**Kick-off memo: wafer handling robot**

Builders of wafer inspection and process tools need a robot arm that carries single wafers in clean air between cassettes and stations. They build it into their own tools under contracts of several years, so the deck fit must not change and spares must stay available. We plan 200 a year. One robot without its controller should cost at most 7,000 euros to make.

**Motion**
- The wrist travels on a straight line through the robot's vertical axis, at least 360 mm to either side, and the blade keeps its heading.
- It serves every heading of a full turn and lifts at least 260 mm between limits.
- Speeds are 1 m/s on the line, 360 deg/s turning and 300 mm/s lifting.
- Payload is 1 kg, blade included, centred up to 200 mm ahead of the wrist axis.
- Repeatability is ±0.1 mm.

**Room**
- Drawn in, without a blade, it turns within a 320 mm circle.
- It reaches at most 650 mm below the deck surface. At the lower limit, the blade's seat is at most 200 mm above it.
- Mass is at most 30 kg, for two fitters.

**Fits**
- Deck: 254 mm opening. Three M8 screws from above and three 1/4-20 screws from below alternate on a 263.5 mm circle; two 5 mm dowels sit on a 270 mm circle.
- Blade: one M4 screw 30 mm ahead of the wrist axis, and two vacuum ports at 35 mm, 13 mm to each side.
- Controller: existing, with three 24 V DC servo channels, through one 56-way rack connector at the foot. Vacuum comes by 4 mm tube.

**Use**
- It works round the clock in ISO class 4 air and must not shed particles onto wafers.
- It maps which cassette slots are full. Vacuum readings are visible from above.
- An emergency stop cuts motor power. The arm must not drop, and the wafer stays held.
- Wearing parts of the arm are changed without taking the robot out of the tool.

## Design

**What the brief asks of the structure**

The payload stands at most 406 + 200 = 606 mm from the axis and gives 9.81 × 0.606 = 5.9 N m. With the arm's estimated mass the shoulder carries about 10 N m. The lift raises some 11 kg, or 106 N. These loads are small. Room, cleanliness and play decide the design.

**1. Reaching far from a small circle**

Two equal links for 360 mm of reach are 180 mm each. Folded, with a 27.5 mm end radius, they sweep a 415 mm circle, and the limit is 320. Three links in the proportion 1:2:1 reach four times the short link. With 101.6 mm the wrist goes 406 mm out, while the folded elbow stays 101.6 + 36 = 137.6 mm from the axis. That is a 275 mm circle, inside the 286 mm flange.

The wrist must cross the axis, so the links lie in layers, 1 mm apart at the closest, and pass over each other.

**2. A straight line from one motor**

The controller has three channels, and lift and turn take two. Belts therefore couple the arm:
- 64:32 teeth from a pulley fixed on the column turn link 2 back at twice link 1's angle.
- 44:44 keep link 3 parallel to link 1.
- 21:42 keep the blade's heading.

The reach motor sits inside the column. If it stood on link 1, the links above would have to pass over its 85 mm, and the blade's seat would rise to 174 + 85 = 259 mm, against a limit of 200. The motor is 50 mm across in a 71 mm bore, which leaves 10.5 mm beside it for lines.

A gearhead at the shoulder would add cost and play. Instead two belt stages in link 1, 15:41 and 18:50, drive the elbow, and the 64:32 belt's reaction swings link 1. The ratio is 2 × 41/15 × 50/18 − 1 = 14.2. The motor's 0.2 N m gives 0.2 × 14.2 × 0.88 = 2.5 N m. Payload, mount and link 3 at 1 m/s hold about 0.75 J, and 2.5 N m over the 90° from full stretch supplies 3.9 J.

**3. The lift stands still, the column turns**

If the turning drive carried the lift, then rails, screw, motor and brake would all turn too. So the lift is fixed and its carriage carries the turning column. A round column also passes the flange with only a 1 mm gap.

A 16 × 5 ball screw runs at 300 / 5 = 60 rev/s, or 3,600 rpm, within the motor's 4,000. It gives 0.2 × 2π / 0.005 × 0.88 = 221 N against 106 N. A 10 mm lead would give 111 N, so the motor would need nearly all its lasting torque just to raise the load.

Two size 15 rails with two blocks each guide the carriage. The blocks stand 68 mm apart. The arm's 10 N m and the load's 106 N × 0.086 m beside the screw put about 280 N on each level, against a rating of 11.4 kN.

**4. Nothing drops at a stop**

The screw runs back under load: 106 × 0.005 / 2π = 0.084 N m. A 0.5 N m spring-applied brake sits on the screw itself, so it holds the arm even when the motor's belt is broken. The contactor that cuts motor power also cuts the brake's supply. The valves stay on another supply, and the brake's plug doesn't fit their sockets.

Turn and reach can't drop, but they would coast. So a relay on the interface board, fed from the brake's supply, lets go at a stop and closes both motors' windings, which brakes them. At 0.2 N m for 4.3 A the turning motor gives 8.9 V at full speed. Its winding of about 1.05 Ω alone would let 8.4 A flow, and its belts allow 7.5 A. A 0.47 Ω resistor holds it to 5.8 A. The stretched arm then still swings on by 0.47 × 6.28 × 1.52 / (0.0465 × 30.3)² = 2.3 rad, or about 130°.

**5. More than a full turn, with an end**

Fixed 4 mm pins at 45.5 mm radius would stop the column after about 350°. A loose acetal ring with a lug between carriage pin and pulley pins gives ±204.7°, and keeps the hoses from winding up. After an emergency stop the arm can hit it with up to 9.3 J; whether pins and lug hold must be worked out before release.

One belt stage of 30:1 on a 15-tooth pinion would need a 430 mm wheel. Two stages, 15:87 and 23:120, give 30.3:1 inside the body. The output is 5.3 N m, and the motor turns at 1,820 rpm for 360 deg/s. Payload and stretched arm have about 0.47 kg m², so full speed takes some 0.6 s.

**6. Stiffness and play**

A 60 × 90 × 13 crossed roller bearing carries the column alone. The 80 × 71 mm tube tilts by 10 N m × 0.36 m / EI = 0.00007 rad, or 0.04 mm at the payload. Elbows and wrist turn on preloaded pairs of angular bearings. The arm and turning belts run in zero-play grooves. One encoder count is 0.045 mm at the wrist where it moves fastest.

**7. Clean air above, wear below**

Lids close the links. The cover's fourteen 12.5 mm vents lie 52 mm above the foot, far below the wafer. There are no rubbing seals, only close lids and narrow gaps.

**8. Lines that move**

Two flat cables and two vacuum tubes hang in a rolling loop of 26 mm radius beside the carriage. Tubes and sensor lead rise through the spindle and through the hollow post of each pivot, where they twist. They part at two unions and a plug under link 1's lid, and again in the mount. So the lengths in the arm are changed from above.

**Making 200 a year**

The volume and cost aim rule out moulds and dies. A cast link would still need both pivot seats bored.
- Milled 6061: links, lids, carriage and drive plates. Each link's pivot seats are bored in one set-up, which keeps them parallel.
- Turned 6061: flange, base, spindle, column and shoulder support.
- Turned and hobbed: 7075 for the arm's toothed parts and the turning drive's step pulley, 6061 for the large turning pulley.
- Turned 303: elbow posts, nuts, shafts and eccentrics. The wrist post is 7075.
- Steel flat bar: four frame posts, 25 mm wide, ground to equal length and dowelled. Two have milled seats for the rails.
- Laser-cut sheet: the cover, rolled from 5052, and its seam strip, channel and belt flanges.
- Nylon powder printing: the deck that carries the lines' slack.
- Bought: three equal motors and encoders, ball screw, rails, bearings, brake, stop relay, valves, mapping sensor, the small pulleys on motors and screw, and belts in stock lengths. Eccentric idlers take up the belts' spare length in the links.

**Assembly and service**

1. Connector, manifold, board and lift drive go on the base.
2. Posts follow with rails, brackets and switches.
3. The carriage, with bearing, spindle and turning drive, is lowered on to brackets and nut.
4. The column and reach drive follow, then the flange and harness.
5. Links go on from below upward, with lines threaded through each post. Belts are timed with the links in line.
6. The cover is sprung round the body last, and six screws hold it.

**Check against the brief**

- Reach: met, 406 mm to either side; stops lie 2° beyond.
- Turn: met, 409° between stops.
- Lift: met, 300 mm between limit switches.
- Speeds: met by calculation; cycle times to be tested.
- Payload: met by calculation. The second elbow's bearings take 9.81 × 0.301 / 0.018 = 164 N from it, against 2.1 kN.
- Repeatability: to be tested.
- Turning circle: met, 286 mm with the flange.
- Depth below deck: met, 582 mm.
- Blade seat: met, 174 mm above the deck at the lower limit.
- Deck opening: met. The body is 247 mm across, and its cover screws reach 125.2 mm from the axis, against 127.
- Deck, blade and controller fits: met, with 263.5 and 270 mm circles, M4 at 30 mm, ports at 35 and ±13 mm, 56 contacts and a 4 mm inlet.
- Mass: about 27 kg, estimated; to be weighed.
- Cleanliness: to be tested.
- Mapping: a laser sensor in the mount does it; detection to be tested.
- Vacuum display: missed at some headings. A window in the flange shows the readings, but there the arm hides them. No place on the flange is clear at every heading, so before release the buyer is asked: may the arm be turned aside for a reading, or is a second display wanted elsewhere in the tool? The model has no second display.
- Emergency stop: met for the lift and wafer. Turn and reach brake only electrically. At 360 deg/s the stretched arm holds 9.3 J, still swings on by about 130° and can hurt someone, so the robot isn't released until this swing has been measured and given to the tools' builders for their guards.
- Service of the arm: met by layout for what wears in the links. Missed for the reach motor's brushes and the lines in the column, whose leads end inside the body: they need joints that part from above, which aren't in the model yet. Work inside the body means lifting the robot out, because the deck closes round the cover.
- Round-the-clock life and spares: not shown. Brush and belt life must be worked out, and suppliers asked how long they will deliver.
- Cost: not costed; a priced parts list must be set against the 7,000 euros. Equal motors, belts instead of gearheads, stock belt lengths and tool-free processes serve it.

Two weak spots remain. If the turning drive stalls against a blade's tip while the wrist is over the axis, its 9.3 N m peak puts 9.3 / 0.020 = 465 N on the wrist belt, whose teeth are good for about 400. It may jump, so the turning amplifier's limit must come down from 0.35 to below 0.30 N m before release. Until then the heading must be checked after a stall. The lines twist in the posts and in the column and are wearing parts; their life is to be tested.

design.py (build123d, millimetres) builds the pieces and their assembly, and ends with product, the parts list, where each made piece names the folder of its shop programs. Its other words: bodies: what moves as one, the first standing still; joins: how the copies of a body hold; joints: a tree, each at 0 in the pose drawn; stops: copies that meet at the end of a range; couples: gears, screws, belts and cables; followers: pushed along until they touch; cables: drawn only; order: each copy with the way it comes from, and how far; show: about six seconds of the product at work; pushed: stays until it is moved on; yearly: how many are made in a year; spec: the ratings, loads, sizes and flows of such a product; drives: what moves each axis; tools: tool points with their payload; unit: two parts of one bought reducer or screw. Part 1 of 4:

FILE: design.py
import math
from functools import cache

from build123d import *


def polar(r, angle, *z):
    return (r * math.cos(math.radians(angle)), r * math.sin(math.radians(angle)), *z)


def ring(r, count, start=0):
    return [polar(r, start + 360 * k / count) for k in range(count)]


def moved(spots, centre):
    return [(x + centre[0], y + centre[1]) for x, y in spots]


def swung(spots, angle):
    return [moved([polar(x, angle)], polar(y, angle + 90))[0] for x, y in spots]


def grid(centre, dx, dy):
    return moved([(i * dx / 2, j * dy / 2) for i in (-1, 1) for j in (-1, 1)], centre)


def both_sides(*spots):
    return [(x, side * y) for x, y in spots for side in ((1, -1) if y else (1,))]


# ---------------------------------------------------------------- standard sizes
PITCH = {2: 0.4, 2.5: 0.45, 3: 0.5, 4: 0.7, 5: 0.8, 6: 1, 6.35: 1.27}
TAP_DRILL = {2: 1.6, 2.5: 2.05, 3: 2.5, 4: 3.3, 5: 4.2, 6: 5, 6.35: 5.1}
CLEAR = {2: 2.4, 2.5: 2.9, 3: 3.4, 4: 4.5, 5: 5.5, 6: 6.6}
HEAD = {2: 3.8, 2.5: 4.5, 3: 5.5, 4: 7, 5: 8.5, 6: 10}  # ISO 4762
SINK = {2: 4.2, 2.5: 5.2, 3: 6.2, 4: 8, 5: 9.5, 6: 12}  # counterbores
CONE = 2.24  # ISO 10642: head over thread
WASHER = {4: (4.3, 9, 0.8), 5: (5.3, 10, 1)}  # ISO 7089
DOWEL_D, DOWEL_TIGHT, DOWEL_FREE = 3, 2.98, 3.05  # ISO 2338 pin and its reamed holes
PIN_D, PIN_TIGHT, PIN_FREE, PIN_L = 4, 3.98, 4.03, 12  # the larger one, for the frame and the end stops
EDGE = 0.3  # lead-in on turned edges
PLAY, PRESS = 0.04, 0.01  # off the shaft, at pilots; off the seat, where a bearing is pressed in
PIVOT_PRESS = 0.02  # N7: the arm's housings turn under their load
NIP = 0.4  # a clamp stands this far off its seat, so that it still bears on two rings at their least width
# Ball bearings: bore, outside, width, outside of the inner ring
MR126, B688, B6000, B6701 = (6, 12, 4, 7.8), (8, 16, 5, 10.6), (10, 26, 8, 15.1), (12, 18, 4, 13.8)
PIVOT_BEARING, SHOULDER_BEARING = (15, 24, 5, 18.2), (50, 66, 8, 55.6)  # angular contact, in back-to-back pairs
CROSSED_ROLLER_BEARING_D = 60  # bore
CROSSED_ROLLER_BEARING_OD = 90  # outer diameter
CROSSED_ROLLER_BEARING_B = 13  # width
CROSSED_ROLLER_BEARING_PITCH = 74.2  # rollers' circle
CROSSED_ROLLER_BEARING_ROLLER = 4.9  # roller diameter, about
CROSSED_ROLLER_BEARING_SEAM = 90  # diameter at which the split shows
MAIN_BEARING = (CROSSED_ROLLER_BEARING_D, CROSSED_ROLLER_BEARING_OD, CROSSED_ROLLER_BEARING_B)
PARALLEL_KEY_B = 2  # width
PARALLEL_KEY_H = 2  # height
PARALLEL_KEY_L = 10  # length over the round ends
PARALLEL_KEY_CHAMFER = 0.2  # chamfer of the long edges
SPRING_PIN_D = 2  # nominal diameter: that of the drilled hole
SPRING_PIN_L = 10  # length
SPRING_PIN_WALL = 0.4  # wall thickness
SPRING_PIN_CHAMFER = 0.45  # length of the tapered ends
SPRING_PIN_SLOT = 0.24  # slot width, fitted
# Toothed belts to ISO 17396: pitch, pitch line over the pulley, back over the pitch line, tooth height, root and tip widths, groove depth; the hob that cuts such a groove
T25 = dict(name="T2.5", pitch=2.5, land=0.25, back=0.35, tooth=0.7, root=1.5, tip=1.0, groove=1.1, module=0.8)
AT3 = dict(name="AT3", pitch=3, land=0.2, back=0.6, tooth=1.1, root=2.5, tip=1.5, groove=1.15, module=0.9)
FLANK = 20


def pitch_r(teeth, form=AT3):
    return teeth * form["pitch"] / (2 * math.pi)


def tip_d(teeth, form=AT3):
    return round(2 * (pitch_r(teeth, form) - form["land"]), 2)


def hob_shift(teeth, form):
    return round((pitch_r(teeth, form) - form["land"] - form["groove"]) / form["module"] - teeth / 2 + 1.25, 2)


def half_groove(teeth, form, r, widening=0):
    """Half the angle that a hobbed groove spans at radius r."""
    rolling, flank = form["module"] * teeth / 2, math.radians(FLANK)
    involute = lambda angle: math.tan(angle) - angle
    width = form["module"] * (math.pi / 2 - 2 * hob_shift(teeth, form) * math.tan(flank)) + widening
    return width / 2 / rolling - involute(flank) + involute(math.acos(min(rolling * math.cos(flank) / r, 1)))


def hob_widening(teeth, form):
    """How much wider than a gear's the groove is cut: just so far that the belt's tooth goes in and has no play."""
    mouth = tip_d(teeth, form) / 2
    lacks = lambda r, width: (width / 2 / pitch_r(teeth, form) - half_groove(teeth, form, r)) * form["module"] * teeth
    return round(max(lacks(mouth, form["root"]), lacks(mouth - form["tooth"], form["tip"])), 2)


def loop(wheels):
    """Anticlockwise round circles (x, y, r), r negative for one outside the loop: each one's heading in, turn, and the straight run that follows."""
    runs = []
    for (x0, y0, r0), (x1, y1, r1) in zip(wheels, wheels[1:] + wheels[:1]):
        far = math.hypot(x1 - x0, y1 - y0)
        runs.append((math.atan2(y1 - y0, x1 - x0) - math.asin((r1 - r0) / far), math.sqrt(far**2 - (r1 - r0) ** 2)))
    return [(before[0], (after[0] - before[0]) % math.copysign(math.tau, wheel[2]), after[1]) for wheel, before, after in zip(wheels, runs[-1:] + runs, runs)]


def loop_length(wheels):
    return sum(wheel[2] * turn + run for wheel, (_, turn, run) in zip(wheels, loop(wheels)))


def fit_belt(wheels_at, length, short, long):
    """The setting between short and long at which a belt of that length is taut."""
    for _ in range(40):
        middle = (short + long) / 2
        short, long = (middle, long) if loop_length(wheels_at(middle)) < length else (short, middle)
    return round(short, 2)


def centres(teeth_a, teeth_b, length, form=AT3):
    a, b = pitch_r(teeth_a, form), pitch_r(teeth_b, form)
    return fit_belt(lambda c: [(0, 0, a), (c, 0, b)], length, a + b, length)


# ---------------------------------------------------------------- pose and ranges
BODY_TURN, THETA, FOLD = 45, -147, 89.5  # window's side; travel line; link 1 against that line
STROKE, LIFT_OVERRUN = 330, 15  # from buffer to buffer; the limit switches trip so far before each, which is the braking distance from full speed
REACH_OVERRUN = 2  # the reach's stops lie so far beyond the stretched arm

# ---------------------------------------------------------------- body; angles count from the window's middle
BODY_D, COVER_T, HEIGHT = 247, 1.5, 600
BASE_T, BASE_RIM = 19, 9
SPIGOT_D = BODY_D - 2 * COVER_T - 0.4
FLANGE_D, FLANGE_T, FLANGE_SPIGOT, FLANGE_ROUND, FLANGE_HOLE = 286, 18, 3, 2, 82
FLANGE_UNDER = HEIGHT - FLANGE_T
CEILING = FLANGE_UNDER - FLANGE_SPIGOT
MOUNT_PCD = 263.5  # 10 3/8 inch circle with three 1/4-20 UNC holes, over a 254 deck opening
BUSHES, MOUNT_TAPS, MOUNT_DOWELS = ring(MOUNT_PCD / 2, 3, 30), ring(MOUNT_PCD / 2, 3, 90), ring(135, 2)
BUSH_D, BUSH_HEAD, BUSH_HEAD_T, BUSH_BORE, MOUNT_DOWEL_D = 12, 15.5, 3, 8.5, 5.05
POST_R, POST_W, POST_T = 114.5, 25, 12  # bars
POST_PIN_PITCH, POST_PIN_DEEP, POST_PIN_ROOM, RAIL_SHOULDER = 17, 7, 6, 3  # two pins at each end: their depth in the post, and the holes' in base and flange
FRONT_POSTS, RAIL_POSTS = (40, -40), (115, -115)
POST_FACE = POST_R - POST_T / 2
FRAME_SCREW_SINK = 7
WINDOW_R, WINDOW_END, WINDOW_SLANT, WINDOW_ROUND, WINDOW_T = (75, 119.5), (76.6, 59), 28, 10, 2
WINDOW_SCREWS = [polar(97, a) for a in (35, -35)]
PANEL_T, DISPLAY, KEY_SLOT = 2, (-4, 15, 25), (9.5, 5.5, 26)  # under the window; middle from the sensor's, width, length
PANEL_UNDER = HEIGHT - WINDOW_T - PANEL_T
VENTS, VENT_D, VENT_Z = 14, 12.5, 52
SEAM, SEAM_GAP, SEAM_SCREW, SEAM_FOOT, SEAM_PITCH = -85.5, 0.6, -82.5, 34, 127
SEAM_Z = [SEAM_FOOT + k * SEAM_PITCH for k in range(5)]
SPARE_HOLE_Z = SEAM_Z[3] - 13
FOOT_HOLE, FOOT_SCREW_Z = 183, 14.5
FOOT_SCREW = 63  # keeps the cover's notches over the base's
STRIP_T, STRIP_SPAN, STRIP_Z = 3, 14, (BASE_T + 1, CEILING - 1)  # backs the seam
PLUG_AT, PLUG_NOTCH, NOTCH_Z, PLUG_FACE, PLUG_Z = 158, 66, 20, 104, 9.7  # for a 56-way rack connector, series 516
PLUG_SCREWS, PLUG_BACK = grid((0, PLUG_Z), 51, 12), (68, 44)
RIM_TAPS = (177, 189)
GAP_AT, GAP_W, GAP_R = -148.5, 76, 96  # gap in the base for the vacuum inlet
CORNER = 6.5  # milled inside corners
CHANNEL_W, CHANNEL_DEEP, CHANNEL_T, CHANNEL_Z = 28, 16, 1.5, (85, 535)
LOOP_Z, LOOP_GAP, LOOP_ROUND = 316, (11, 38), 4  # where the hanging loop leaves the channel: depth and height of the gap
P_CLIP_D, P_CLIP_W, P_CLIP_T, P_CLIP_BEND, P_CLIP_HOLE, P_CLIP_HX, P_CLIP_END = 12, 10, 1.2, 1, 4.4, 14, 19  # one holds each end of the loop
POST_CLIP_X, POST_CLIP_Z, POST_CLIP_STAND = 112.5, 290, 10
PLATE_CLIP_AT, PLATE_CLIP_STAND = (22, 76), 40

# ---------------------------------------------------------------- motors, switches and boards
MOTOR_D, MOTOR_L, MOTOR_PILOT, MOTOR_PCD, SHAFT_D, SHAFT_L, FLAT = 50, 85, 22, 36, 6, 32, 0.5
MOTOR_NM, MOTOR_SLIDE = 0.2, 3
MOTOR_PEAK_NM = (0.45, 0.35, 0.25)  # lift, theta, reach: the amplifiers' limits, at which every belt but the wrist's stays within the rating of its teeth
ENCODER_D, ENCODER_L, ENCODER_SCREWS = 40, 16, ring(16, 2)
SWITCH_L, SWITCH_W, SWITCH_T, SWITCH_HOLES = 20, 6, 6, ring(7, 2)
BOARD_T = 1.6
MAIN_BOARD, MAIN_BOARD_AT, MAIN_BOARD_LIFT = (120, 90), (26, 0), 8
MAIN_BOARD_HOLES = grid((0, 0), MAIN_BOARD[0] - 10, MAIN_BOARD[1] - 10)
MAIN_SOCKETS = {"power": (-26, 36), "signals": (-26, 6), "lift motor": (-33, 22), "lift encoder": (-48, -6), "brake": (-50, -19), "valve 1": (-44, -33), "valve 2": (-32, -33),
                "lower limit": (12, -30), "lift home": (26, -30), "upper limit": (40, -30), "gauges": (46, 14), "loop power": (-17, 22), "loop signals": (22, 34)}
JUNCTION_SOCKETS = {"loop power": (11, -14), "loop signals": (-12, -14), "theta motor": (17, 0), "reach motor": (5, 0), "theta encoder": (17, 15), "reach encoder": (-7, 15),
                    "theta home": (29, 2), "reach home": (-8, 3), "mapper": (-21, 3)}
SENSOR_SOCKETS = {"supply": (99, 0), "gauge 1": (99, 11), "gauge 2": (99, -11)}
STOP_RELAY, STOP_RELAY_AT = (29, 12.7, 15.7), (18, -5)  # on the interface board, with the resistor: they brake theta and reach at a stop
STOP_RESISTOR, STOP_RESISTOR_AT = (22, 10, 9), (18, 10)
JUNCTION, JUNCTION_AT, JUNCTION_LIFT = (70, 44), (25, 38), 5
JUNCTION_HOLES = grid((0, 0), JUNCTION[0] - 10, JUNCTION[1] - 10)
SENSOR_BOARD_R, SENSOR_BOARD_SPAN, SENSOR_BOARD_LIFT = (67, 107), 40, 6
SENSOR_BOARD_HOLES = both_sides(polar(72, 12), polar(90, 37))
GAUGE_R, GAUGE_AT, GAUGE_W, GAUGE_H, GAUGE_SCREWS = 97, (21, -21), 30, 22, ring(9, 2, 90)
MANIFOLD_X, MANIFOLD_W, MANIFOLD_H, GALLERY_Z = (74, 111), 38, 16, 8
VALVE_X, VALVE_Y, VALVE_PORT, VALVE_SCREW, VALVE_H = 100, 8, 3, 7.5, 24
BARB_X, MANIFOLD_SCREWS, PASSAGE_D = (78.5, 85.5), both_sides((82, 15)), 2.5

# ---------------------------------------------------------------- lift
SCREW_AT, SCREW_D, LEAD = (-86, 0), 16, 5
NUT_D, NUT_L, NUT_FLANGE, NUT_PCD = 28, 42, (48, 40, 10), 38  # DIN 69051 flange
NUT_SCREWS = ring(NUT_PCD / 2, 4, 45)
DRIVE_PLATE_Z, DRIVE_PLATE_T, PILLAR_D = 95, 6, 12
DRIVE_TOP = DRIVE_PLATE_Z + DRIVE_PLATE_T
DRIVE_PILLARS = [(-58, -30), (-50, 22), (-80, 81)]
SUPPORT_D, SUPPORT_SCREWS = 36, ring(22, 4, 45)  # FK12 support unit
LIFT_TEETH, LIFT_BELT, LIFT_BELT_Z, LIFT_MOTOR_WAY = 30, 177.5, 69.5, 79
LIFT_C = centres(LIFT_TEETH, LIFT_TEETH, LIFT_BELT, T25)
LIFT_MOTOR = moved([polar(LIFT_C, LIFT_MOTOR_WAY)], SCREW_AT)[0]
BRAKE_D, BRAKE_L, BRAKE_SCREWS, BRAKE_PLATE_T, BRAKE_HANG = 46, 25, ring(20, 3, 90), 5, 40
BRAKE_Z = DRIVE_PLATE_Z - BRAKE_HANG - BRAKE_PLATE_T
BRAKE_HANGERS = [polar(27, a) for a in (0, 180, 270)]
BRAKE_ROTOR_T, BRAKE_KEY = 4, (2, 8)
RAIL_W, RAIL_H, RAIL_PITCH, RAIL_HOLES, GUIDE_H, BLOCK_L, BLOCK_HOLES = 15, 15, 60, 8, 28, 61.4, 26  # size 15 profile rail
BLOCK_Z = (107, 175)
RAIL_MID, RAIL_L = (sum(BLOCK_Z) + STROKE) / 2, 470
RAIL_Z = [RAIL_MID + (k - (RAIL_HOLES - 1) / 2) * RAIL_PITCH for k in range(RAIL_HOLES)]
BUFFER_D, BUFFER_L, BUFFER_STEM, BUFFER_SINK = 22, 26, 11, 6.5
BUFFER_Z = (BLOCK_Z[0] - (BLOCK_L + BUFFER_D) / 2, BLOCK_Z[1] + STROKE + (BLOCK_L + BUFFER_D) / 2)
CARRIAGE_Z, CARRIAGE_T = 208, 25
CARRIAGE_TOP = CARRIAGE_Z + CARRIAGE_T
BRACKET_W, BRACKET_T, BRACKET_FOOT, BRACKET_SINK, BRACKET_SCREW = 40, 16, 86, 4.5, 8
BRACKET_R = POST_FACE - GUIDE_H

# ---------------------------------------------------------------- theta
THETA_TEETH, THETA_PINION, THETA_WHEEL, MOTOR_TEETH = 120, 23, 87, 15
THETA_BELTS, THETA_BELT_Z, THETA_FACE = (351, 399), (160, 189), (12, 18)
AXLE_AT, THETA_MOTOR_WAY = (centres(THETA_TEETH, THETA_PINION, THETA_BELTS[1]), 0), -117
THETA_MOTOR = moved([polar(centres(THETA_WHEEL, MOTOR_TEETH, THETA_BELTS[0]), THETA_MOTOR_WAY)], AXLE_AT)[0]
THETA_PLATE_Z, THETA_PLATE_T, THETA_PILLARS = 136, 8, [(25, 66), (5, -72)]
THETA_PLATE_TOP = THETA_PLATE_Z + THETA_PLATE_T
FLAG_D, FLAG_L, FLAG_GAP = 12, 15, 4  # a corner of the theta plate and a spacer under it pass the lift's switches at this gap
FLAG_AT = polar(POST_FACE - SWITCH_T - FLAG_GAP - FLAG_D / 2, FRONT_POSTS[1])
SWITCH_RELIEF = (*swung([(POST_FACE, -POST_W / 2)], FRONT_POSTS[1])[0], -SWITCH_T - FLAG_GAP)  # the plate's edge turns in round the switches and their screws' heads
LIFT_SWITCH_Z = [THETA_PLATE_Z - FLAG_L + rise for rise in (LIFT_OVERRUN, 2 * LIFT_OVERRUN)] + [THETA_PLATE_TOP + STROKE - LIFT_OVERRUN]  # lower limit, home, upper limit
WHEEL_Z = [THETA_BELT_Z[0] + side * THETA_FACE[0] / 2 for side in (-1, 1)]
PINION_Z = [THETA_BELT_Z[1] + side * THETA_FACE[1] / 2 for side in (-1, 1)]
MAIN_SEAT_Z = CARRIAGE_TOP - MAIN_BEARING[2]
CLAMP_D, CLAMP_BORE, CLAMP_T, CLAMP_SCREWS = 110, 82, 5, ring(50.5, 8, 22.5)
SPINDLE_BORE, SPINDLE_HUB, SPINDLE_SCREWS, PULLEY_WELL = 30, 68, ring(23, 8), 12
DISC_D, DISC_BORE, DISC_T, DISC_SCREWS = 120, SPINDLE_HUB + 0.4, 1.5, ring(45.5, 3, 30)
DISC_TOP = PINION_Z[1] + DISC_T
# The switch sees the disc at 2.5 mm, and nothing through a half-turn slot: so it tells on which side home lies. A search that meets an end stop turns back
THETA_SWITCH_R, THETA_SWITCH_AT, THETA_TRACK_W, THETA_TRACK_DEEP = 52, 60, 5, 3
THETA_TRACK = (THETA_SWITCH_AT + BODY_TURN - THETA - 180, 180)  # start and sweep
# End stops for more than a turn: a pin in the carriage meets the lug of a loose ring, and drags it to one of two pins in the pulley
STOP_RING_D, STOP_RING_T, LUG_W, LUG_R, LUG_AT, LUG_ROOM = 84, 8, 12, 48.3, 90, 45
THETA_PIN_R, THETA_PIN_OUT, CARRIAGE_PIN_OUT = 45.5, 4.5, 5
PULLEY_PINS = [polar(THETA_PIN_R, LUG_AT + side * LUG_ROOM) for side in (-1, 1)]
CARRIAGE_PIN = polar(THETA_PIN_R, LUG_AT + THETA - BODY_TURN + 180)
LUG_TOUCH = math.degrees(math.asin((LUG_W + PIN_D) / 2 / THETA_PIN_R))
LUG_SWING = round(LUG_ROOM - LUG_TOUCH, 2)
THETA_END = round(180 - LUG_TOUCH + LUG_SWING, 2)  # 204.7 each way; the controller uses 200

# ---------------------------------------------------------------- column
COLUMN_D, COLUMN_BORE, TUBE_BORE, COLUMN_Z, COLUMN_SPIGOT, TOP_RING_T = 80, 72, 71, (243, 604), 14, 2.5
COLUMN_SCREW_Z, COLUMN_SCREWS = (250, 599), (0, 90, 180, 270)
SUPPORT_FOOT = COLUMN_Z[1] - COLUMN_SPIGOT
R_HANG, R_HANGERS, R_PLATE_D, R_PLATE_T = 50, ring(29, 4, 45), 68, 5
R_MOTOR_Z = SUPPORT_FOOT - R_HANG - R_PLATE_T
COUPLING_D, COUPLING_L, COUPLING_Z = 19, 26, 557

# ---------------------------------------------------------------- arm; heights count from each link's underside
LINK, WALL, LID_INSET = 101.6, 5, 2.9
Z1, Z2, Z3, Z4 = 613, 666.5, 699.5, 726
SHOULDER_R, ELBOW_R, LINK_R = 42, 36, 27.5
H1, H2, H3 = 52.5, 29, 25.5
SHOULDER_LID_T, ELBOW_LID_T, LID2_T, LID3_T = 5, 8, 4.5, 5.5
SHOULDER_LID_HOLLOW, LID3_HOLLOW, LID_RIM = 2.5, 3.5, 6  # room for the lines
LID_SEAM, LID_LAP, LID_GAP = 72, 2, 0.2
TAPER = math.degrees(math.asin((SHOULDER_R - ELBOW_R) / LINK))


def flank_y(x, inset=0):
    """Half width of link 1 at x."""
    return (SHOULDER_R - inset) / math.cos(math.radians(TAPER)) - x * math.tan(math.radians(TAPER))


SHOULDER_LID_SCREWS = both_sides((LID_INSET - SHOULDER_R, 0), *[(x, flank_y(x, LID_INSET)) for x in (2.5, 52)])
ELBOW_LID_SCREWS = both_sides((76, flank_y(76, LID_INSET)), *moved([polar(ELBOW_R - LID_INSET, a) for a in (75, 0)], (LINK, 0)))
LID_Y = LINK_R - LID_INSET
LID2_SCREWS = both_sides((-LID_Y, 0), (19, LID_Y), (LINK, LID_Y), (2 * LINK - 19, LID_Y), (2 * LINK + LID_Y, 0))
LID3_SCREWS = both_sides((-LID_Y, 0), (13, LID_Y), (LINK - 13, LID_Y), (LINK + LID_Y, 0))
RING_D, RING_T, RING_BORE, RING_SCREWS = 82, 6, 61, ring(37, 6, 30)
REACH_PIN_R, REACH_PIN_L, REACH_PIN_OUT, REACH_GROOVE_W = 32, 8, 2.7, 5.4  # a pin in the ring runs in a groove on the column: the reach's end stops
REACH_GROOVE_END = REACH_OVERRUN - math.degrees((REACH_GROOVE_W - PIN_D) / 2 / REACH_PIN_R)
REACH_GROOVE = (-REACH_GROOVE_END, 180 + 2 * REACH_GROOVE_END)  # start and sweep
BOSS_D, BOSS_H, CAP_D = 53, 3, 54
SIDE_SCREW_X, SIDE_SCREW_Z = 18, 29.5
SIDE_SCREWS = ring(12, 2)
MOUNT_R, MOUNT_END, MOUNT_H, MOUNT_LID_T, MOUNT_ROUND, MOUNT_CORNER = 24, 70, 10.5, 4.5, 1.5, 1.6
MOUNT_REBATE, MOUNT_SLOT, MOUNT_SLOT_X, MOUNT_FLOOR = (16, 1.5, 2.5), 24, 56, 2
MOUNT_SCREWS, MAPPER_SCREWS, VACUUM_PORTS = both_sides((51, 16), (-4.5, 18)), both_sides((61, 8.5)), both_sides((35, 13))
BLADE_TAPS, LID_SLOT = [(30, 0)], (8.5, 28, 10, 1.5)  # slot: middle, length, width, depth
LINE_D, LINE_PITCH = 2.5, 2.3  # vacuum tubes; they lie on each side of the mapping sensor's lead
LINE_BUSH, SPINDLE_BUSH = (8, 9, 5.5, 13, 0.5), (25, 28, 11, 35, 1.5)  # bore, outside, length, flange and its thickness
LINER_L, LINER_T, LINER_END = 6, 0.5, 4.6  # guards the lines where they enter a post; its end from the post's axis

# Inside of the arm
FLOOR1, SHELF1, FLOOR = 7, 18, 4
DRIVE_TEETH, STEP_TEETH, ELBOW_TEETH = 15, (41, 18), 50
LINK_TEETH, SPANS = ((64, 32), (44, 44), (21, 42)), (LINK, 2 * LINK, LINK)  # each link's belt, from a pulley on the link before to the housing of the next
ARM_BELTS, ARM_BELT_Z, ARM_BELT_W = (201, 201, 351, 549, 300), (39, 13.5, 26.5, 12.5, 12.5), (6, 6, 10, 10, 10)  # stock lengths: drive, elbow, shoulder, long and wrist belt
STEP_RATIO = LINK_TEETH[0][0] / LINK_TEETH[0][1] * ELBOW_TEETH / STEP_TEETH[1]
R_RATIO = STEP_RATIO * STEP_TEETH[0] / DRIVE_TEETH - 1  # 14.2
STUD_C = centres(DRIVE_TEETH, STEP_TEETH[0], ARM_BELTS[0]), centres(STEP_TEETH[1], ELBOW_TEETH, ARM_BELTS[1])
STUD_X = (STUD_C[0] ** 2 - STUD_C[1] ** 2 + LINK**2) / (2 * LINK)
STUD_AT, STUD_SINK, STUD_NUT_ROOM = (STUD_X, -math.sqrt(STUD_C[0] ** 2 - STUD_X**2)), 4, 12
STUD_SLIDE = (-5.5, -13.5)  # across the link: both its belts go on 0.9 mm slack between centres and can be drawn 0.5 long; the slot's width shares that out
WELL1 = [(STUD_X, STUD_SLIDE[0], 10), (STUD_X, STUD_SLIDE[1], 10), (LINK, 0, 26.3)]
FACES = [(z - w / 2 - 0.5, z + w / 2 + 0.5) for z, w in zip(ARM_BELT_Z, ARM_BELT_W)]  # toothed lengths, belt by belt
FIXED_FACE, FIXED_SINK = (FACES[2][0], FACES[2][1] + 1), 6
BELT_FLANGES, BELT_FLANGE_T = ((44, 51), (38, 44), (17, 23)), 1  # seat and outside: on the elbow pulley, and on the first and second post pulley
NECK_D, NECK_TOP, FIXED_SCREWS, LINE_HOLE, LINE_HOLE_D = 24, 27, ring(18.5, 4, 45), polar(18, 270), LINE_BUSH[1]
FIXED_DOWEL = polar(18.5, 90)
HOME_TRACK_R, HOME_TRACK_W, HOME_TRACK_DEEP, HOME_TRACK = 25.5, 4.5, 4, (140, 88)  # start and sweep; under the switch while the wrist is behind the column
HUB_D, WRIST_HUB_D, HUB_SCREWS, HUB_DOWEL, HUB_RECESS, HUB_HOLE = 42, 43, ring(17.5, 4, 45), polar(17.5, 180), 1, 25
POST_FLANGE, POST_FLANGE_T, POST_FOOT, POST_BORE, POST_THREAD, POST_SEAT, POST_SLOT = 48, 3, 18, LINE_BUSH[1], PIVOT_BEARING[0], 13, (8.6, 5.2)
POST_NUT_D, POST_NUT_T, POST_NUT_SLOT, LIP = 21, 4, (3, 1.5), 1
POST_GRIP, POST_KEY_Z, KEYWAY_DEEP = 0.03, 7.5, (1.2, 1)  # a post pulley is pressed on, over a key to DIN 6885: depths in post and hub
# The three pivots: flange's seat, link's floor, housing's foot and top, its teeth, post's top
PIVOTS = [
    dict(seat=POST_FLANGE_T, floor=FLOOR1, foot=FACES[1][0], top=Z2 - Z1 + HUB_RECESS, teeth=FACES[2], end=Z2 - Z1 + FACES[3][1] + BELT_FLANGE_T),
    dict(seat=0, floor=FLOOR, foot=FACES[3][0], top=Z3 - Z2 - BOSS_H + HUB_RECESS, teeth=FACES[3], end=Z3 - Z2 + FACES[4][1] + BELT_FLANGE_T),
    dict(seat=0, floor=FLOOR, foot=FACES[4][0], top=Z4 - Z3 + HUB_RECESS, teeth=FACES[4], end=None),
]
POST_STEP = POST_NUT_T + 0.3  # from the upper bearing to the pulley's seat
PULLEY_FOOT = (HUB_RECESS + POST_STEP, HUB_RECESS - BOSS_H + POST_STEP)
# The lines pass under the belts in a lane in each link's floor, and keepers hold them down in it
LANES, LANE_W, LANE_DEEP = ([(42, 20), (66, 0), (LINK, 0)], [(46, -13.5), (130, -13.5), (170, 0), (2 * LINK, 0)], [(58, 0), (LINK, 0)]), 9, POST_SLOT[1] / 2
KEEPERS, KEEPER_L, KEEPER_W, KEEPER_T = ([(72, -8.5)], [(62, -5), (176, -8.5)], [(73, 8.5)]), 10.5, 8, 1.5
KEEPER_WAYS = ([90], [-90, 90], [-90])
# Each link's belt is tightened by a flanged roller on an eccentric
IDLER_D, IDLER_FLANGE, IDLER_W, ECCENTRIC_HEAD, THROW = 22, 26, 13, 24, 2.5
ON_TEETH, ON_BACK = IDLER_D / 2 + AT3["tooth"] + AT3["land"], -IDLER_D / 2 - AT3["back"]


def idler(k, x, r):
    """Where an idler at x draws a link's belt taut, and the radius of the cords round it."""
    near, far = map(pitch_r, LINK_TEETH[k])
    touch = near + (far - near) * x / SPANS[k] - r
    return x, fit_belt(lambda y: [(0, 0, near), (SPANS[k], 0, far), (x, y, r)], ARM_BELTS[k + 2], touch + math.copysign(1, r), touch + math.copysign(40, r)), r


IDLERS = [idler(0, 62, ON_TEETH), idler(1, LINK, ON_BACK), idler(2, 27, ON_TEETH)]
IDLER_TAPS = [(x + THROW, y) for x, y, _ in IDLERS]
BRACKET_SHEET, BRACKET_L, BRACKET_LEGS, R_SWITCH_AT = 2, 30, (-3.5, 15, 22), (1, 18)  # foot, top and reach from the side screws; switch along and off the wall
BRACKET_NOTCH, DECK_TAPS = (-9.5, 8), ((-4, 8), (9, 8))  # along and off the wall
# A deck over the reach drive carries the lines' slack, and a wall under it keeps the switch's lead off the drive belt
DECK_Z, DECK_T, DECK_END, DECK_LEG, DECK_LEG_D = SIDE_SCREW_Z + BRACKET_LEGS[1], 2, 54, (32, -31.3), 5
DECK_SLOT, DECK_DROP = (18.75, 15, 87, 186), ((42, 18), 16, 12)  # for the lines from the column: radius, width, start, sweep; for the lines to the floor: middle, length, width
GUARD, GUARD_FOOT, GUARD_END = (2.4, 3.9), FIXED_FACE[1] + 1.5, 45  # inside and outside, from the belt's cords
COMB_AT, COMB, COMB_PITCH = (42, -1), (18.5, 15, 3.3), 6  # holds the two unions and the plug at which the arm's lines part
UNION, LEAD_PLUG = (3.2, 4), (12, 5.5, 3.2)  # collar; a mated pair, each half of which passes the bushes and liners


def timing(k):
    """How far a link's near pulley is turned, so that its belt's straight run holds whole teeth when the links are in line."""
    near, far = map(pitch_r, LINK_TEETH[k])
    (_, _, run), (heading, _, _) = loop([(0, 0, near), (SPANS[k], 0, far)])
    lag = run + (math.pi / 2 - heading) * (far - near)
    return round(math.degrees(math.remainder(lag, AT3["pitch"]) / near), 1)


TIMING = [timing(k) for k in range(3)]
HEADING_HOLE = 3.8  # the mount turns a degree each way on its screws and dowel, to set the blade along its line

LOW = (Align.CENTER, Align.CENTER, Align.MIN)


# ---------------------------------------------------------------- features
def down(spots, z):
    """Places on a face that looks up."""
    return [Pos(x, y, z) for x, y in spots]


def up(spots, z):
    """Places on a face that looks down."""
    return [Pos(x, y, z) * Rot(180, 0, 0) for x, y in spots]


def radial(r, angle, z, y=0):
    """A place on a face that looks outward at that angle; its x is level."""
    return Rot(0, 0, angle) * Pos(r, y, z) * Rot(0, 90, 0) * Rot(0, 0, 90)


def inward(r, angle, z, y=0):
    return radial(r, angle, z, y) * Rot(0, 180, 0)


def drilled(places, d, depth):
    with Locations(*places):
        Hole(d / 2, depth)


def tapped(places, d, depth, through=False):
    """A thread at its major diameter; a blind one is drilled three pitches deeper."""
    drilled(places, d, depth)
    if not through:
        drilled(places, TAP_DRILL[d], depth + 3 * PITCH[d])


def reamed(places, d, depth):
    drilled(places, d, depth)
    drilled(places, round(d - 0.2, 1), depth + 0.6)


def bored(places, d, depth, lead=0.5):
    """A seat with its lead-in."""
    drilled(places, d, depth)
    with Locations(*places):
        Cone(d / 2, d / 2 + lead, lead, align=(Align.CENTER, Align.CENTER, Align.MAX), mode=Mode.SUBTRACT)


def counterbored(places, d, sink, depth):
    drilled(places, CLEAR[d], depth)
    drilled(places, SINK[d], sink)


def countersunk(places, d, depth):
    with Locations(*places):
        CounterSinkHole(CLEAR[d] / 2, CONE * d / 2, depth, 90)


def contour(z0, outside, inside=(), edge=EDGE, square=()):
    """Half section (r, z) of a turned piece from steps (diameter, up to z), anticlockwise, with a lead-in on each free edge."""
    steps = lambda rows: [(d / 2, z) for (d, top), low in zip(rows, [z0] + [t for _, t in rows]) for z in (low, top)]
    corners = steps(outside) + steps(inside or [(0, outside[-1][1])])[::-1]
    points = []
    for a, b, c in zip(corners[-1:] + corners, corners, corners[1:] + corners[:1]):
        free = (b[0] - a[0]) * (c[1] - b[1]) - (b[1] - a[1]) * (c[0] - b[0]) > 0 and b[0] > 0 and b not in square
        if free and min(math.dist(a, b), math.dist(b, c)) > 1.5 * edge:
            points += [tuple(v + (w - v) * edge / math.dist(b, end) for v, w in zip(b, end)) for end in (a, c)]
        else:
            points.append(b)
    return points


def section(points):
    with BuildSketch(Plane.XZ) as half:
        Polygon(*points, align=None)
    return half.sketch


def outline(circles, z=0, grow=0):
    """The face inside a taut line round circles (x, y, r), given anticlockwise."""
    at = lambda c, heading: (c[0] + (c[2] + grow) * math.sin(heading), c[1] - (c[2] + grow) * math.cos(heading))
    with BuildSketch(Plane.XY.offset(z)) as face:
        with BuildLine():
            for circle, following, (heading, turn, _) in zip(circles, circles[1:] + circles[:1], loop(circles)):
                ThreePointArc(at(circle, heading), at(circle, heading + turn / 2), at(circle, heading + turn))
                Line(at(circle, heading + turn), at(following, heading + turn))
        make_face()
    return face.sketch


def grooves(teeth, z, form=AT3):
    """The hobbed zero-play grooves of a toothed pulley, the first on x."""
    half = lambda r: math.degrees(half_groove(teeth, form, r, hob_widening(teeth, form)))
    tip = tip_d(teeth, form) / 2 + 0.05
    root = tip_d(teeth, form) / 2 - form["groove"]
    with BuildSketch(Plane.XY.offset(z)) as cuts:
        with PolarLocations(0, teeth):
            Polygon(polar(root, half(root)), polar(root, -half(root)), polar(tip, -half(tip)), (tip + 0.5, 0), polar(tip, half(tip)), align=None)
    return cuts.sketch


def arc_slot(r, width, start, sweep, z):
    with BuildSketch(Plane.XY.offset(z)) as slot:
        with BuildLine(mode=Mode.PRIVATE) as middle:
            CenterArc((0, 0), r, start, sweep)
        SlotArc(middle.edge(), width)
    return slot.sketch


def lane(corners, z):
    with BuildSketch(Plane.XY.offset(z)) as way:
        for a, b in zip(corners, corners[1:]):
            SlotCenterPoint((Vector(*a) + Vector(*b)) / 2, b, LANE_W)
    return way.sketch


def window_shape(z, inset=0, end_inset=0):
    corner = Vector(*WINDOW_END) - Vector(*polar(end_inset, WINDOW_SLANT + 90))
    near, far = corner - Vector(*polar(60, WINDOW_SLANT)), corner + Vector(*polar(70, WINDOW_SLANT))
    with BuildSketch(Plane.XY.offset(z)) as shape:
        Circle(WINDOW_R[1] - inset)
        Circle(WINDOW_R[0] + inset, mode=Mode.SUBTRACT)
        Polygon((near.X, -near.Y), (far.X, -far.Y), (far.X, far.Y), (near.X, near.Y), align=None, mode=Mode.INTERSECT)
        fillet([v for v in shape.vertices() if abs(v.Y) > 1], WINDOW_ROUND - inset)
    return shape.sketch


def motor_slots(at, way, z):
    """Slots in which a motor slides along its belt."""
    with BuildSketch(Plane.XY.offset(z)) as slots:
        with Locations(Pos(*at) * Rot(0, 0, way)):
            SlotCenterToCenter(MOTOR_SLIDE, MOTOR_PILOT + 0.4)
            with Locations(*ring(MOTOR_PCD / 2, 4, 45)):
                SlotCenterToCenter(MOTOR_SLIDE, CLEAR[4])
    return slots.sketch


def turned(profile):
    with BuildPart() as piece:
        revolve(section(profile), axis=Axis.Z)
    return piece.part


# ---------------------------------------------------------------- frame and covers
POST_PINS = both_sides((POST_R, POST_PIN_PITCH / 2))
FRAME_SCREWS = [polar(POST_R, angle) for angle in RAIL_POSTS + FRONT_POSTS]
FRAME_PINS = [spot for angle in RAIL_POSTS + FRONT_POSTS for spot in swung(POST_PINS, angle)]
BRAKE_ACCESS = moved(BRAKE_SCREWS[1:] + BRAKE_HANGERS, SCREW_AT)  # brake and lift belt come off from below; the first screw lies over the connector's notch
BASE_PROFILE = contour(0, [(BODY_D, BASE_RIM), (SPIGOT_D, BASE_T)], edge=0.6, square=[(BODY_D / 2, BASE_RIM)])


def make_base_plate():
    with BuildPart() as base:
        revolve(section(BASE_PROFILE), axis=Axis.Z)
        with BuildSketch():  # notches for the connector, its contacts and the vacuum inlet
            for angle, r, width in ((PLUG_AT, PLUG_FACE, PLUG_NOTCH), (PLUG_AT, *PLUG_BACK), (GAP_AT, GAP_R, GAP_W)):
                with Locations(Rot(0, 0, angle) * Pos(r + 30, 0)):
                    RectangleRounded(60, width, 4.5 if r == PLUG_FACE else CORNER)
        extrude(amount=BASE_T, mode=Mode.SUBTRACT)
        counterbored(up(FRAME_SCREWS, 0), 6, FRAME_SCREW_SINK, BASE_T)
        reamed(down(FRAME_PINS, BASE_T), PIN_FREE, POST_PIN_ROOM)
        drilled(up(BRAKE_ACCESS, 0), CLEAR[6], BASE_T)
        counterbored(up(DRIVE_PILLARS, 0), 4, 7, BASE_T)
        tapped(down(moved(MAIN_BOARD_HOLES, MAIN_BOARD_AT), BASE_T), 3, 8)
        tapped([Rot(0, 0, GAP_AT) * place for place in down(MANIFOLD_SCREWS, BASE_T)], 3, 10)
        tapped([radial(PLUG_FACE, PLUG_AT, z, y) for y, z in PLUG_SCREWS], 2.5, 7)
        tapped([radial(SPIGOT_D / 2, FOOT_SCREW, FOOT_SCREW_Z)], 3, 8)
        tapped([radial(BODY_D / 2, angle, BASE_RIM / 2) for angle in RIM_TAPS], 3, 8)  # for the clamp of the controller's cable
    return base.part


def frame_post(*taps, shoulder=0):
    with BuildPart() as post:
        with Locations((POST_R, 0, BASE_T)):
            Box(POST_T, POST_W, CEILING - BASE_T, align=LOW)
        if shoulder:
            with Locations((POST_FACE, RAIL_W / 2, BASE_T)):
                Box(shoulder, (POST_W - RAIL_W) / 2, CEILING - BASE_T, align=(Align.MAX, Align.MIN, Align.MIN))
        tapped(up([(POST_R, 0)], BASE_T) + down([(POST_R, 0)], CEILING), 6, 15)
        reamed(up(POST_PINS, BASE_T) + down(POST_PINS, CEILING), PIN_TIGHT, POST_PIN_DEEP)
        for places, d, depth in taps:
            tapped(places, d, depth, through=depth == POST_T)
    return post.part


def make_rail_post():
    # The rail lies on a milled seat, against a shoulder; the pins place the post in base and flange
    return frame_post(([inward(POST_FACE, 0, z) for z in RAIL_Z], 4, POST_T), ([inward(POST_FACE, 0, z) for z in BUFFER_Z], 6, POST_T), shoulder=RAIL_SHOULDER)


POST_CLIP_TAP = radial(POST_W / 2, 90, POST_CLIP_Z, -POST_CLIP_X)


def make_front_post():
    return frame_post(([inward(POST_FACE, 0, z, y) for z in LIFT_SWITCH_Z for y, _ in SWITCH_HOLES], 2.5, 7), ([POST_CLIP_TAP], 4, 8))


FLANGE_PROFILE = contour(CEILING, [(SPIGOT_D, FLANGE_UNDER), (FLANGE_D, HEIGHT)], [(FLANGE_HOLE, HEIGHT)], 0.6, square=[(FLANGE_D / 2, HEIGHT)])


def make_top_flange():
    with BuildPart() as flange:
        with BuildSketch(Plane.XZ) as half:
            Polygon(*FLANGE_PROFILE, align=None)
            fillet(half.vertices().group_by(Axis.X)[-1].sort_by(Axis.Y)[-1], FLANGE_ROUND)
        revolve(axis=Axis.Z)
        extrude(window_shape(HEIGHT), -WINDOW_T, mode=Mode.SUBTRACT)
        extrude(window_shape(CEILING, 3.5, 7), PANEL_UNDER - CEILING, mode=Mode.SUBTRACT)
        with BuildSketch(Plane.XY.offset(PANEL_UNDER)):  # openings for three vacuum switches; the middle one is a prealigner's, and stays empty
            for x, width, length in (DISPLAY, KEY_SLOT):
                with Locations(*[Rot(0, 0, angle) * Pos(GAUGE_R + x, 0) for angle in (0, *GAUGE_AT)]):
                    RectangleRounded(width, length, 2.5)
        extrude(amount=PANEL_T, mode=Mode.SUBTRACT)
        tapped(down(WINDOW_SCREWS, HEIGHT - WINDOW_T), 2.5, 6)
        drilled(down(BUSHES, HEIGHT), BUSH_D, FLANGE_T)
        drilled(down(BUSHES, HEIGHT), BUSH_HEAD + 0.2, BUSH_HEAD_T)
        tapped(down(MOUNT_TAPS, HEIGHT), 6.35, FLANGE_T, through=True)
        drilled(down(MOUNT_DOWELS, HEIGHT), MOUNT_DOWEL_D, FLANGE_T)
        counterbored(down(FRAME_SCREWS, HEIGHT), 6, FRAME_SCREW_SINK, HEIGHT - CEILING)
        reamed(up(FRAME_PINS, CEILING), PIN_FREE, POST_PIN_ROOM)
        bored(up([SCREW_AT], CEILING), B6000[1], 12)  # the ball screw's floating bearing
        tapped(up(SENSOR_BOARD_HOLES, CEILING), 2.5, 7)
    return flange.part


BUSH_PROFILE = contour(0, [(BUSH_D + 0.04, FLANGE_T - BUSH_HEAD_T), (BUSH_HEAD, FLANGE_T)], [(BUSH_BORE, FLANGE_T)], 0.5)


def make_mounting_bush():
    return turned(BUSH_PROFILE)


def make_window():
    with BuildPart() as window:
        extrude(window_shape(0, 0.25, 0.25), WINDOW_T)
        drilled(down(WINDOW_SCREWS, WINDOW_T), CLEAR[2.5], WINDOW_T)
    return window.part


VENT_AT = [SEAM + 360 * (k + 0.5) / VENTS for k in range(VENTS)]
COVER_HOLES = [(a, VENT_Z, VENT_D) for a in VENT_AT] + [(SEAM_SCREW, z, CLEAR[3]) for z in (*SEAM_Z, SPARE_HOLE_Z)] + [(a, FOOT_SCREW_Z, CLEAR[3]) for a in (FOOT_HOLE, FOOT_SCREW)]
COVER_NOTCHES = [(angle, math.degrees(math.asin(width / BODY_D))) for angle, width in ((PLUG_AT, PLUG_NOTCH), (GAP_AT, GAP_W))]  # middle, half angle
COVER_OPEN, COVER_TOP = math.degrees(2 * SEAM_GAP / BODY_D), FLANGE_UNDER - 0.3


def shell(outer, thick, z0, z1, start, sweep):
    with BuildPart() as part:
        with BuildSketch(Plane.XZ.rotated((0, 0, start))):
            Polygon((outer - thick, z0), (outer, z0), (outer, z1), (outer - thick, z1), align=None)
        revolve(axis=Axis.Z, revolution_arc=sweep)
    return part.part


def make_cover():
    with BuildPart() as cover:
        add(shell(BODY_D / 2, COVER_T, BASE_RIM, COVER_TOP, SEAM + COVER_OPEN / 2, 360 - COVER_OPEN))
        for angle, half in COVER_NOTCHES:
            add(shell(BODY_D / 2 + 1, COVER_T + 2, 0, NOTCH_Z, angle - half, 2 * half), mode=Mode.SUBTRACT)
        for d in (VENT_D, CLEAR[3]):
            drilled([radial(BODY_D / 2 + 1, angle, z) for angle, z, size in COVER_HOLES if size == d], d, 5)
    return cover.part


def make_seam_strip():
    with BuildPart() as strip:
        add(shell(BODY_D / 2 - COVER_T, STRIP_T, *STRIP_Z, SEAM - STRIP_SPAN / 2, STRIP_SPAN))
        tapped([radial(BODY_D / 2, SEAM_SCREW, z) for z in SEAM_Z], 3, 6, through=True)
    return strip.part


CHANNEL_HOLES = [(y, z) for z in LIFT_SWITCH_Z[::2] for y, _ in SWITCH_HOLES]

def make_cable_channel():
    with BuildPart() as channel:
        with BuildSketch(Plane.XY.offset(CHANNEL_Z[0])):
            with Locations((POST_FACE - CHANNEL_DEEP, 0)):
                RectangleRounded(2 * CHANNEL_DEEP, CHANNEL_W, 2 * CHANNEL_T)
                RectangleRounded(2 * (CHANNEL_DEEP - CHANNEL_T), CHANNEL_W - 2 * CHANNEL_T, CHANNEL_T, mode=Mode.SUBTRACT)
                Rectangle(CHANNEL_DEEP, CHANNEL_W, align=(Align.MAX, Align.CENTER), mode=Mode.SUBTRACT)
        extrude(amount=CHANNEL_Z[1] - CHANNEL_Z[0])
        drilled([radial(POST_FACE, 0, z, y) for y, z in CHANNEL_HOLES], CLEAR[2.5], CHANNEL_T)
        with BuildSketch(Plane.XZ):
            with Locations((POST_FACE - CHANNEL_DEEP, LOOP_Z)):
                RectangleRounded(2 * LOOP_GAP[0], LOOP_GAP[1], LOOP_ROUND)
        extrude(amount=-CHANNEL_W, mode=Mode.SUBTRACT)
    return channel.part


INLET_X = VALVE_X + VALVE_PORT
MANIFOLD_PLUGS = [radial(MANIFOLD_W / 2, 90, GALLERY_Z, -INLET_X)] + [inward(MANIFOLD_X[0], 0, GALLERY_Z, side * VALVE_Y) for side in (1, -1)]
MANIFOLD_BORES = [MANIFOLD_W / 2 + VALVE_Y + 1] + 2 * [VALVE_X - VALVE_PORT - MANIFOLD_X[0] + 1]
BARBS = both_sides(*[(x, VALVE_Y) for x in BARB_X])
VALVE_SCREWS = both_sides(*[(VALVE_X + side * VALVE_SCREW, VALVE_Y) for side in (-1, 1)])


def make_vacuum_manifold():
    with BuildPart() as block:
        with Locations((sum(MANIFOLD_X) / 2, 0)):
            Box(MANIFOLD_X[1] - MANIFOLD_X[0], MANIFOLD_W, MANIFOLD_H, align=LOW)
        drilled(down(MANIFOLD_SCREWS, MANIFOLD_H), CLEAR[3], MANIFOLD_H)
        for place, depth in zip(MANIFOLD_PLUGS, MANIFOLD_BORES):  # one supply gallery and two outlet galleries, plugged at their mouths
            drilled([place], PASSAGE_D, depth)
            drilled([place], 3, 4.5)
        drilled(up([(INLET_X, 0)], 0), TAP_DRILL[5], GALLERY_Z + 1)
        drilled(up([(INLET_X, 0)], 0), 5, 5)
        drilled(down(both_sides(*[(VALVE_X + side * VALVE_PORT, VALVE_Y) for side in (-1, 1)]), MANIFOLD_H), 1.8, MANIFOLD_H - GALLERY_Z)
        drilled(down(BARBS, MANIFOLD_H), TAP_DRILL[3], MANIFOLD_H - GALLERY_Z - 0.5)
        drilled(down(BARBS, MANIFOLD_H), 3, 4)
        tapped(down(VALVE_SCREWS, MANIFOLD_H), 2, 3.6)
    return block.part


def board(size, holes):
    with BuildPart() as pcb:
        Box(*size, BOARD_T, align=LOW)
        drilled(down(holes, BOARD_T), 3.2, BOARD_T)
    return pcb.part


def make_interface_board():
    return board(MAIN_BOARD, MAIN_BOARD_HOLES)


def make_junction_board():
    return board(JUNCTION, JUNCTION_HOLES)


GAUGES = [Rot(0, 0, a) * Pos(GAUGE_R, 0) for a in GAUGE_AT]
GAUGE_HOLES = [tuple((gauge * Pos(*spot)).position)[:2] for gauge in GAUGES for spot in GAUGE_SCREWS]
GAUGE_PORT_D = 6


def make_sensor_board():
    with BuildPart() as pcb:
        add(shell(SENSOR_BOARD_R[1], SENSOR_BOARD_R[1] - SENSOR_BOARD_R[0], 0, BOARD_T, -SENSOR_BOARD_SPAN, 2 * SENSOR_BOARD_SPAN))
        drilled(down(SENSOR_BOARD_HOLES + GAUGE_HOLES, BOARD_T), 2.7, BOARD_T)
        drilled(down([polar(GAUGE_R, a) for a in GAUGE_AT], BOARD_T), GAUGE_PORT_D, BOARD_T)
    return pcb.part


# ---------------------------------------------------------------- lift
def make_drive_plate():
    with BuildPart() as plate:
        extrude(outline([(*SCREW_AT, 33), (*DRIVE_PILLARS[0], 7), (*DRIVE_PILLARS[1], 7), (*LIFT_MOTOR, 25), (*DRIVE_PILLARS[2], 6.5)]), DRIVE_PLATE_T)
        extrude(motor_slots(LIFT_MOTOR, LIFT_MOTOR_WAY, 0), DRIVE_PLATE_T, mode=Mode.SUBTRACT)
        bored(down([SCREW_AT], DRIVE_PLATE_T), SUPPORT_D, DRIVE_PLATE_T)
        drilled(down(DRIVE_PILLARS, DRIVE_PLATE_T), CLEAR[4], DRIVE_PLATE_T)
        tapped(down(moved(SUPPORT_SCREWS + BRAKE_HANGERS, SCREW_AT), DRIVE_PLATE_T), 4, DRIVE_PLATE_T, through=True)
    return plate.part


def pillar(profile):
    with BuildPart() as piece:
        revolve(section(profile), axis=Axis.Z)
        tapped(up([(0, 0)], min(z for _, z in profile)) + down([(0, 0)], max(z for _, z in profile)), 4, 11)
    return piece.part


DRIVE_PILLAR_PROFILE = contour(BASE_T, [(PILLAR_D, DRIVE_PLATE_Z)])
THETA_PILLAR_PROFILE = contour(THETA_PLATE_TOP, [(PILLAR_D, CARRIAGE_Z)])


def make_drive_pillar():
    return pillar(DRIVE_PILLAR_PROFILE)


def make_brake_plate():
    with BuildPart() as plate:  # its underside is the brake's friction face
        extrude(outline([(*BRAKE_HANGERS[0], 5), (0, 1, 23.5), (*BRAKE_HANGERS[1], 5), (*BRAKE_SCREWS[1], 6), (*BRAKE_HANGERS[2], 5), (*BRAKE_SCREWS[2], 6)]), BRAKE_PLATE_T)
        drilled(down([(0, 0)], BRAKE_PLATE_T), 12, BRAKE_PLATE_T)
        drilled(down(BRAKE_HANGERS, BRAKE_PLATE_T), CLEAR[4], BRAKE_PLATE_T)
        tapped(down(BRAKE_SCREWS, BRAKE_PLATE_T), 3, BRAKE_PLATE_T, through=True)
    return plate.part


BLOCK_SCREWS = [spot for z in BLOCK_Z for spot in grid((0, z), BLOCK_HOLES, BLOCK_HOLES)]
BRACKET_TAPS = both_sides((BRACKET_R - BRACKET_T / 2, BRACKET_SCREW))


def make_slide_bracket():
    with BuildPart() as bracket:
        with Locations((BRACKET_R - BRACKET_T / 2, 0, BRACKET_FOOT)):
            Box(BRACKET_T, BRACKET_W, CARRIAGE_Z - BRACKET_FOOT, align=LOW)
        counterbored([inward(BRACKET_R - BRACKET_T, 0, z, y) for y, z in BLOCK_SCREWS], 4, BRACKET_SINK, BRACKET_T)
        tapped(down(BRACKET_TAPS, CARRIAGE_Z), 5, 11)
    return bracket.part


CARRIAGE_BOLTS = [spot for angle in RAIL_POSTS for spot in swung(BRACKET_TAPS, angle)]
THETA_SWITCH_SCREWS = swung([(THETA_SWITCH_R, y) for y, _ in SWITCH_HOLES], THETA_SWITCH_AT)


def make_carriage():
    ears = [[(*spot, 5) for spot in swung([(BRACKET_R - 5, side * (BRACKET_W / 2 - 5)) for side in (-1, 1)], angle)] for angle in RAIL_POSTS]
    with BuildPart() as carriage:
        extrude(outline([(*AXLE_AT, 12), (*THETA_PILLARS[0], 10), *ears[0], (*SCREW_AT, 27), *ears[1], (*THETA_PILLARS[1], 10)]), CARRIAGE_T)
        bored(down([(0, 0)], CARRIAGE_T), MAIN_BEARING[1], MAIN_BEARING[2])
        drilled(down([(0, 0)], CARRIAGE_T), CLAMP_BORE, CARRIAGE_T)
        bored(up([SCREW_AT], 0), NUT_D + 0.4, CARRIAGE_T)
        tapped(down(CLAMP_SCREWS, CARRIAGE_T), 4, 9)
        drilled(down(CARRIAGE_BOLTS + moved(NUT_SCREWS, SCREW_AT), CARRIAGE_T), CLEAR[5], CARRIAGE_T)
        drilled(down([AXLE_AT, *THETA_PILLARS], CARRIAGE_T), CLEAR[5], CARRIAGE_T)  # wide for M4: the theta drive slides to tighten its belt
        tapped(up(THETA_SWITCH_SCREWS, 0), 2.5, 7)
        reamed(up([CARRIAGE_PIN], 0), PIN_TIGHT, PIN_L - CARRIAGE_PIN_OUT)
    return carriage.part


# ---------------------------------------------------------------- theta
CLAMP_PROFILE = contour(0, [(MAIN_BEARING[1], NIP), (CLAMP_D, CLAMP_T)], [(CLAMP_BORE, CLAMP_T)])


def make_bearing_clamp():
    with BuildPart() as clamp:
        revolve(section(CLAMP_PROFILE), axis=Axis.Z)
        drilled(down(CLAMP_SCREWS, CLAMP_T), CLEAR[4], CLAMP_T)
    return clamp.part


def make_theta_plate():
    corners = moved(JUNCTION_HOLES, JUNCTION_AT)
    with BuildPart() as plate:
        extrude(outline([(*AXLE_AT, 12), (*corners[3], 6), (*PLATE_CLIP_AT, 6), (*corners[1], 6), (0, 0, 22), (*THETA_PILLARS[1], 9), (*THETA_MOTOR, 26), SWITCH_RELIEF, (*FLAG_AT, FLAG_D / 2)]), THETA_PLATE_T)
        extrude(motor_slots(THETA_MOTOR, THETA_MOTOR_WAY, 0), THETA_PLATE_T, mode=Mode.SUBTRACT)
        drilled(down([(0, 0)], THETA_PLATE_T), SPINDLE_BUSH[1], THETA_PLATE_T)
        tapped(down([PLATE_CLIP_AT, FLAG_AT], THETA_PLATE_T), 4, THETA_PLATE_T, through=True)
        drilled(down([AXLE_AT, *THETA_PILLARS], THETA_PLATE_T), CLEAR[4], THETA_PLATE_T)
        tapped(down(corners, THETA_PLATE_T), 3, THETA_PLATE_T, through=True)
    return plate.part


def make_theta_pillar():
    return pillar(THETA_PILLAR_PROFILE)


AXLE_PROFILE = contour(THETA_PLATE_TOP, [(16, WHEEL_Z[0] - 2), (10, WHEEL_Z[0]), (B688[0], CARRIAGE_Z - NIP)])
SLEEVE_PROFILE = contour(PINION_Z[1], [(10.4, CARRIAGE_Z)], [(B688[0] + 0.1, CARRIAGE_Z)], 0.2)


def make_theta_axle():
    return pillar(AXLE_PROFILE)


def make_axle_sleeve():
    return turned(SLEEVE_PROFILE)


THETA_STEP_PROFILE = contour(WHEEL_Z[0], [(tip_d(THETA_WHEEL), WHEEL_Z[1]), (18.8, PINION_Z[0]), (tip_d(THETA_PINION), PINION_Z[1])],
                             [(B688[1] - PRESS, WHEEL_Z[0] + B688[2]), (14, PINION_Z[1] - B688[2]), (B688[1] - PRESS, PINION_Z[1])])


def make_theta_step_pulley():
    with BuildPart() as pulley:
        revolve(section(THETA_STEP_PROFILE), axis=Axis.Z)
        extrude(grooves(THETA_WHEEL, WHEEL_Z[0]), THETA_FACE[0], mode=Mode.SUBTRACT)
        extrude(grooves(THETA_PINION, PINION_Z[0]), THETA_FACE[1], mode=Mode.SUBTRACT)
    return pulley.part


SPINDLE_FOOT = MAIN_SEAT_Z - 3
THETA_PULLEY_PROFILE = contour(PINION_Z[0], [(tip_d(THETA_TEETH), PINION_Z[1]), (SPINDLE_HUB, MAIN_SEAT_Z)],
                               [(76, PINION_Z[0] + PULLEY_WELL), (SPINDLE_BORE, SPINDLE_FOOT - NIP), (MAIN_BEARING[0] + PLAY, MAIN_SEAT_Z)])


def make_theta_pulley():
    with BuildPart() as pulley:
        revolve(section(THETA_PULLEY_PROFILE), axis=Axis.Z)
        drilled(down(SPINDLE_SCREWS, SPINDLE_FOOT), CLEAR[4], SPINDLE_FOOT - PINION_Z[0])
        tapped(down(DISC_SCREWS, PINION_Z[1]), 3, THETA_FACE[1], through=True)
        reamed(down(PULLEY_PINS, PINION_Z[1]), PIN_TIGHT, PIN_L - THETA_PIN_OUT)
        extrude(arc_slot(THETA_SWITCH_R, THETA_TRACK_W, *THETA_TRACK, PINION_Z[1]), -THETA_TRACK_DEEP, mode=Mode.SUBTRACT)
        extrude(grooves(THETA_TEETH, PINION_Z[0]), THETA_FACE[1], mode=Mode.SUBTRACT)
    return pulley.part
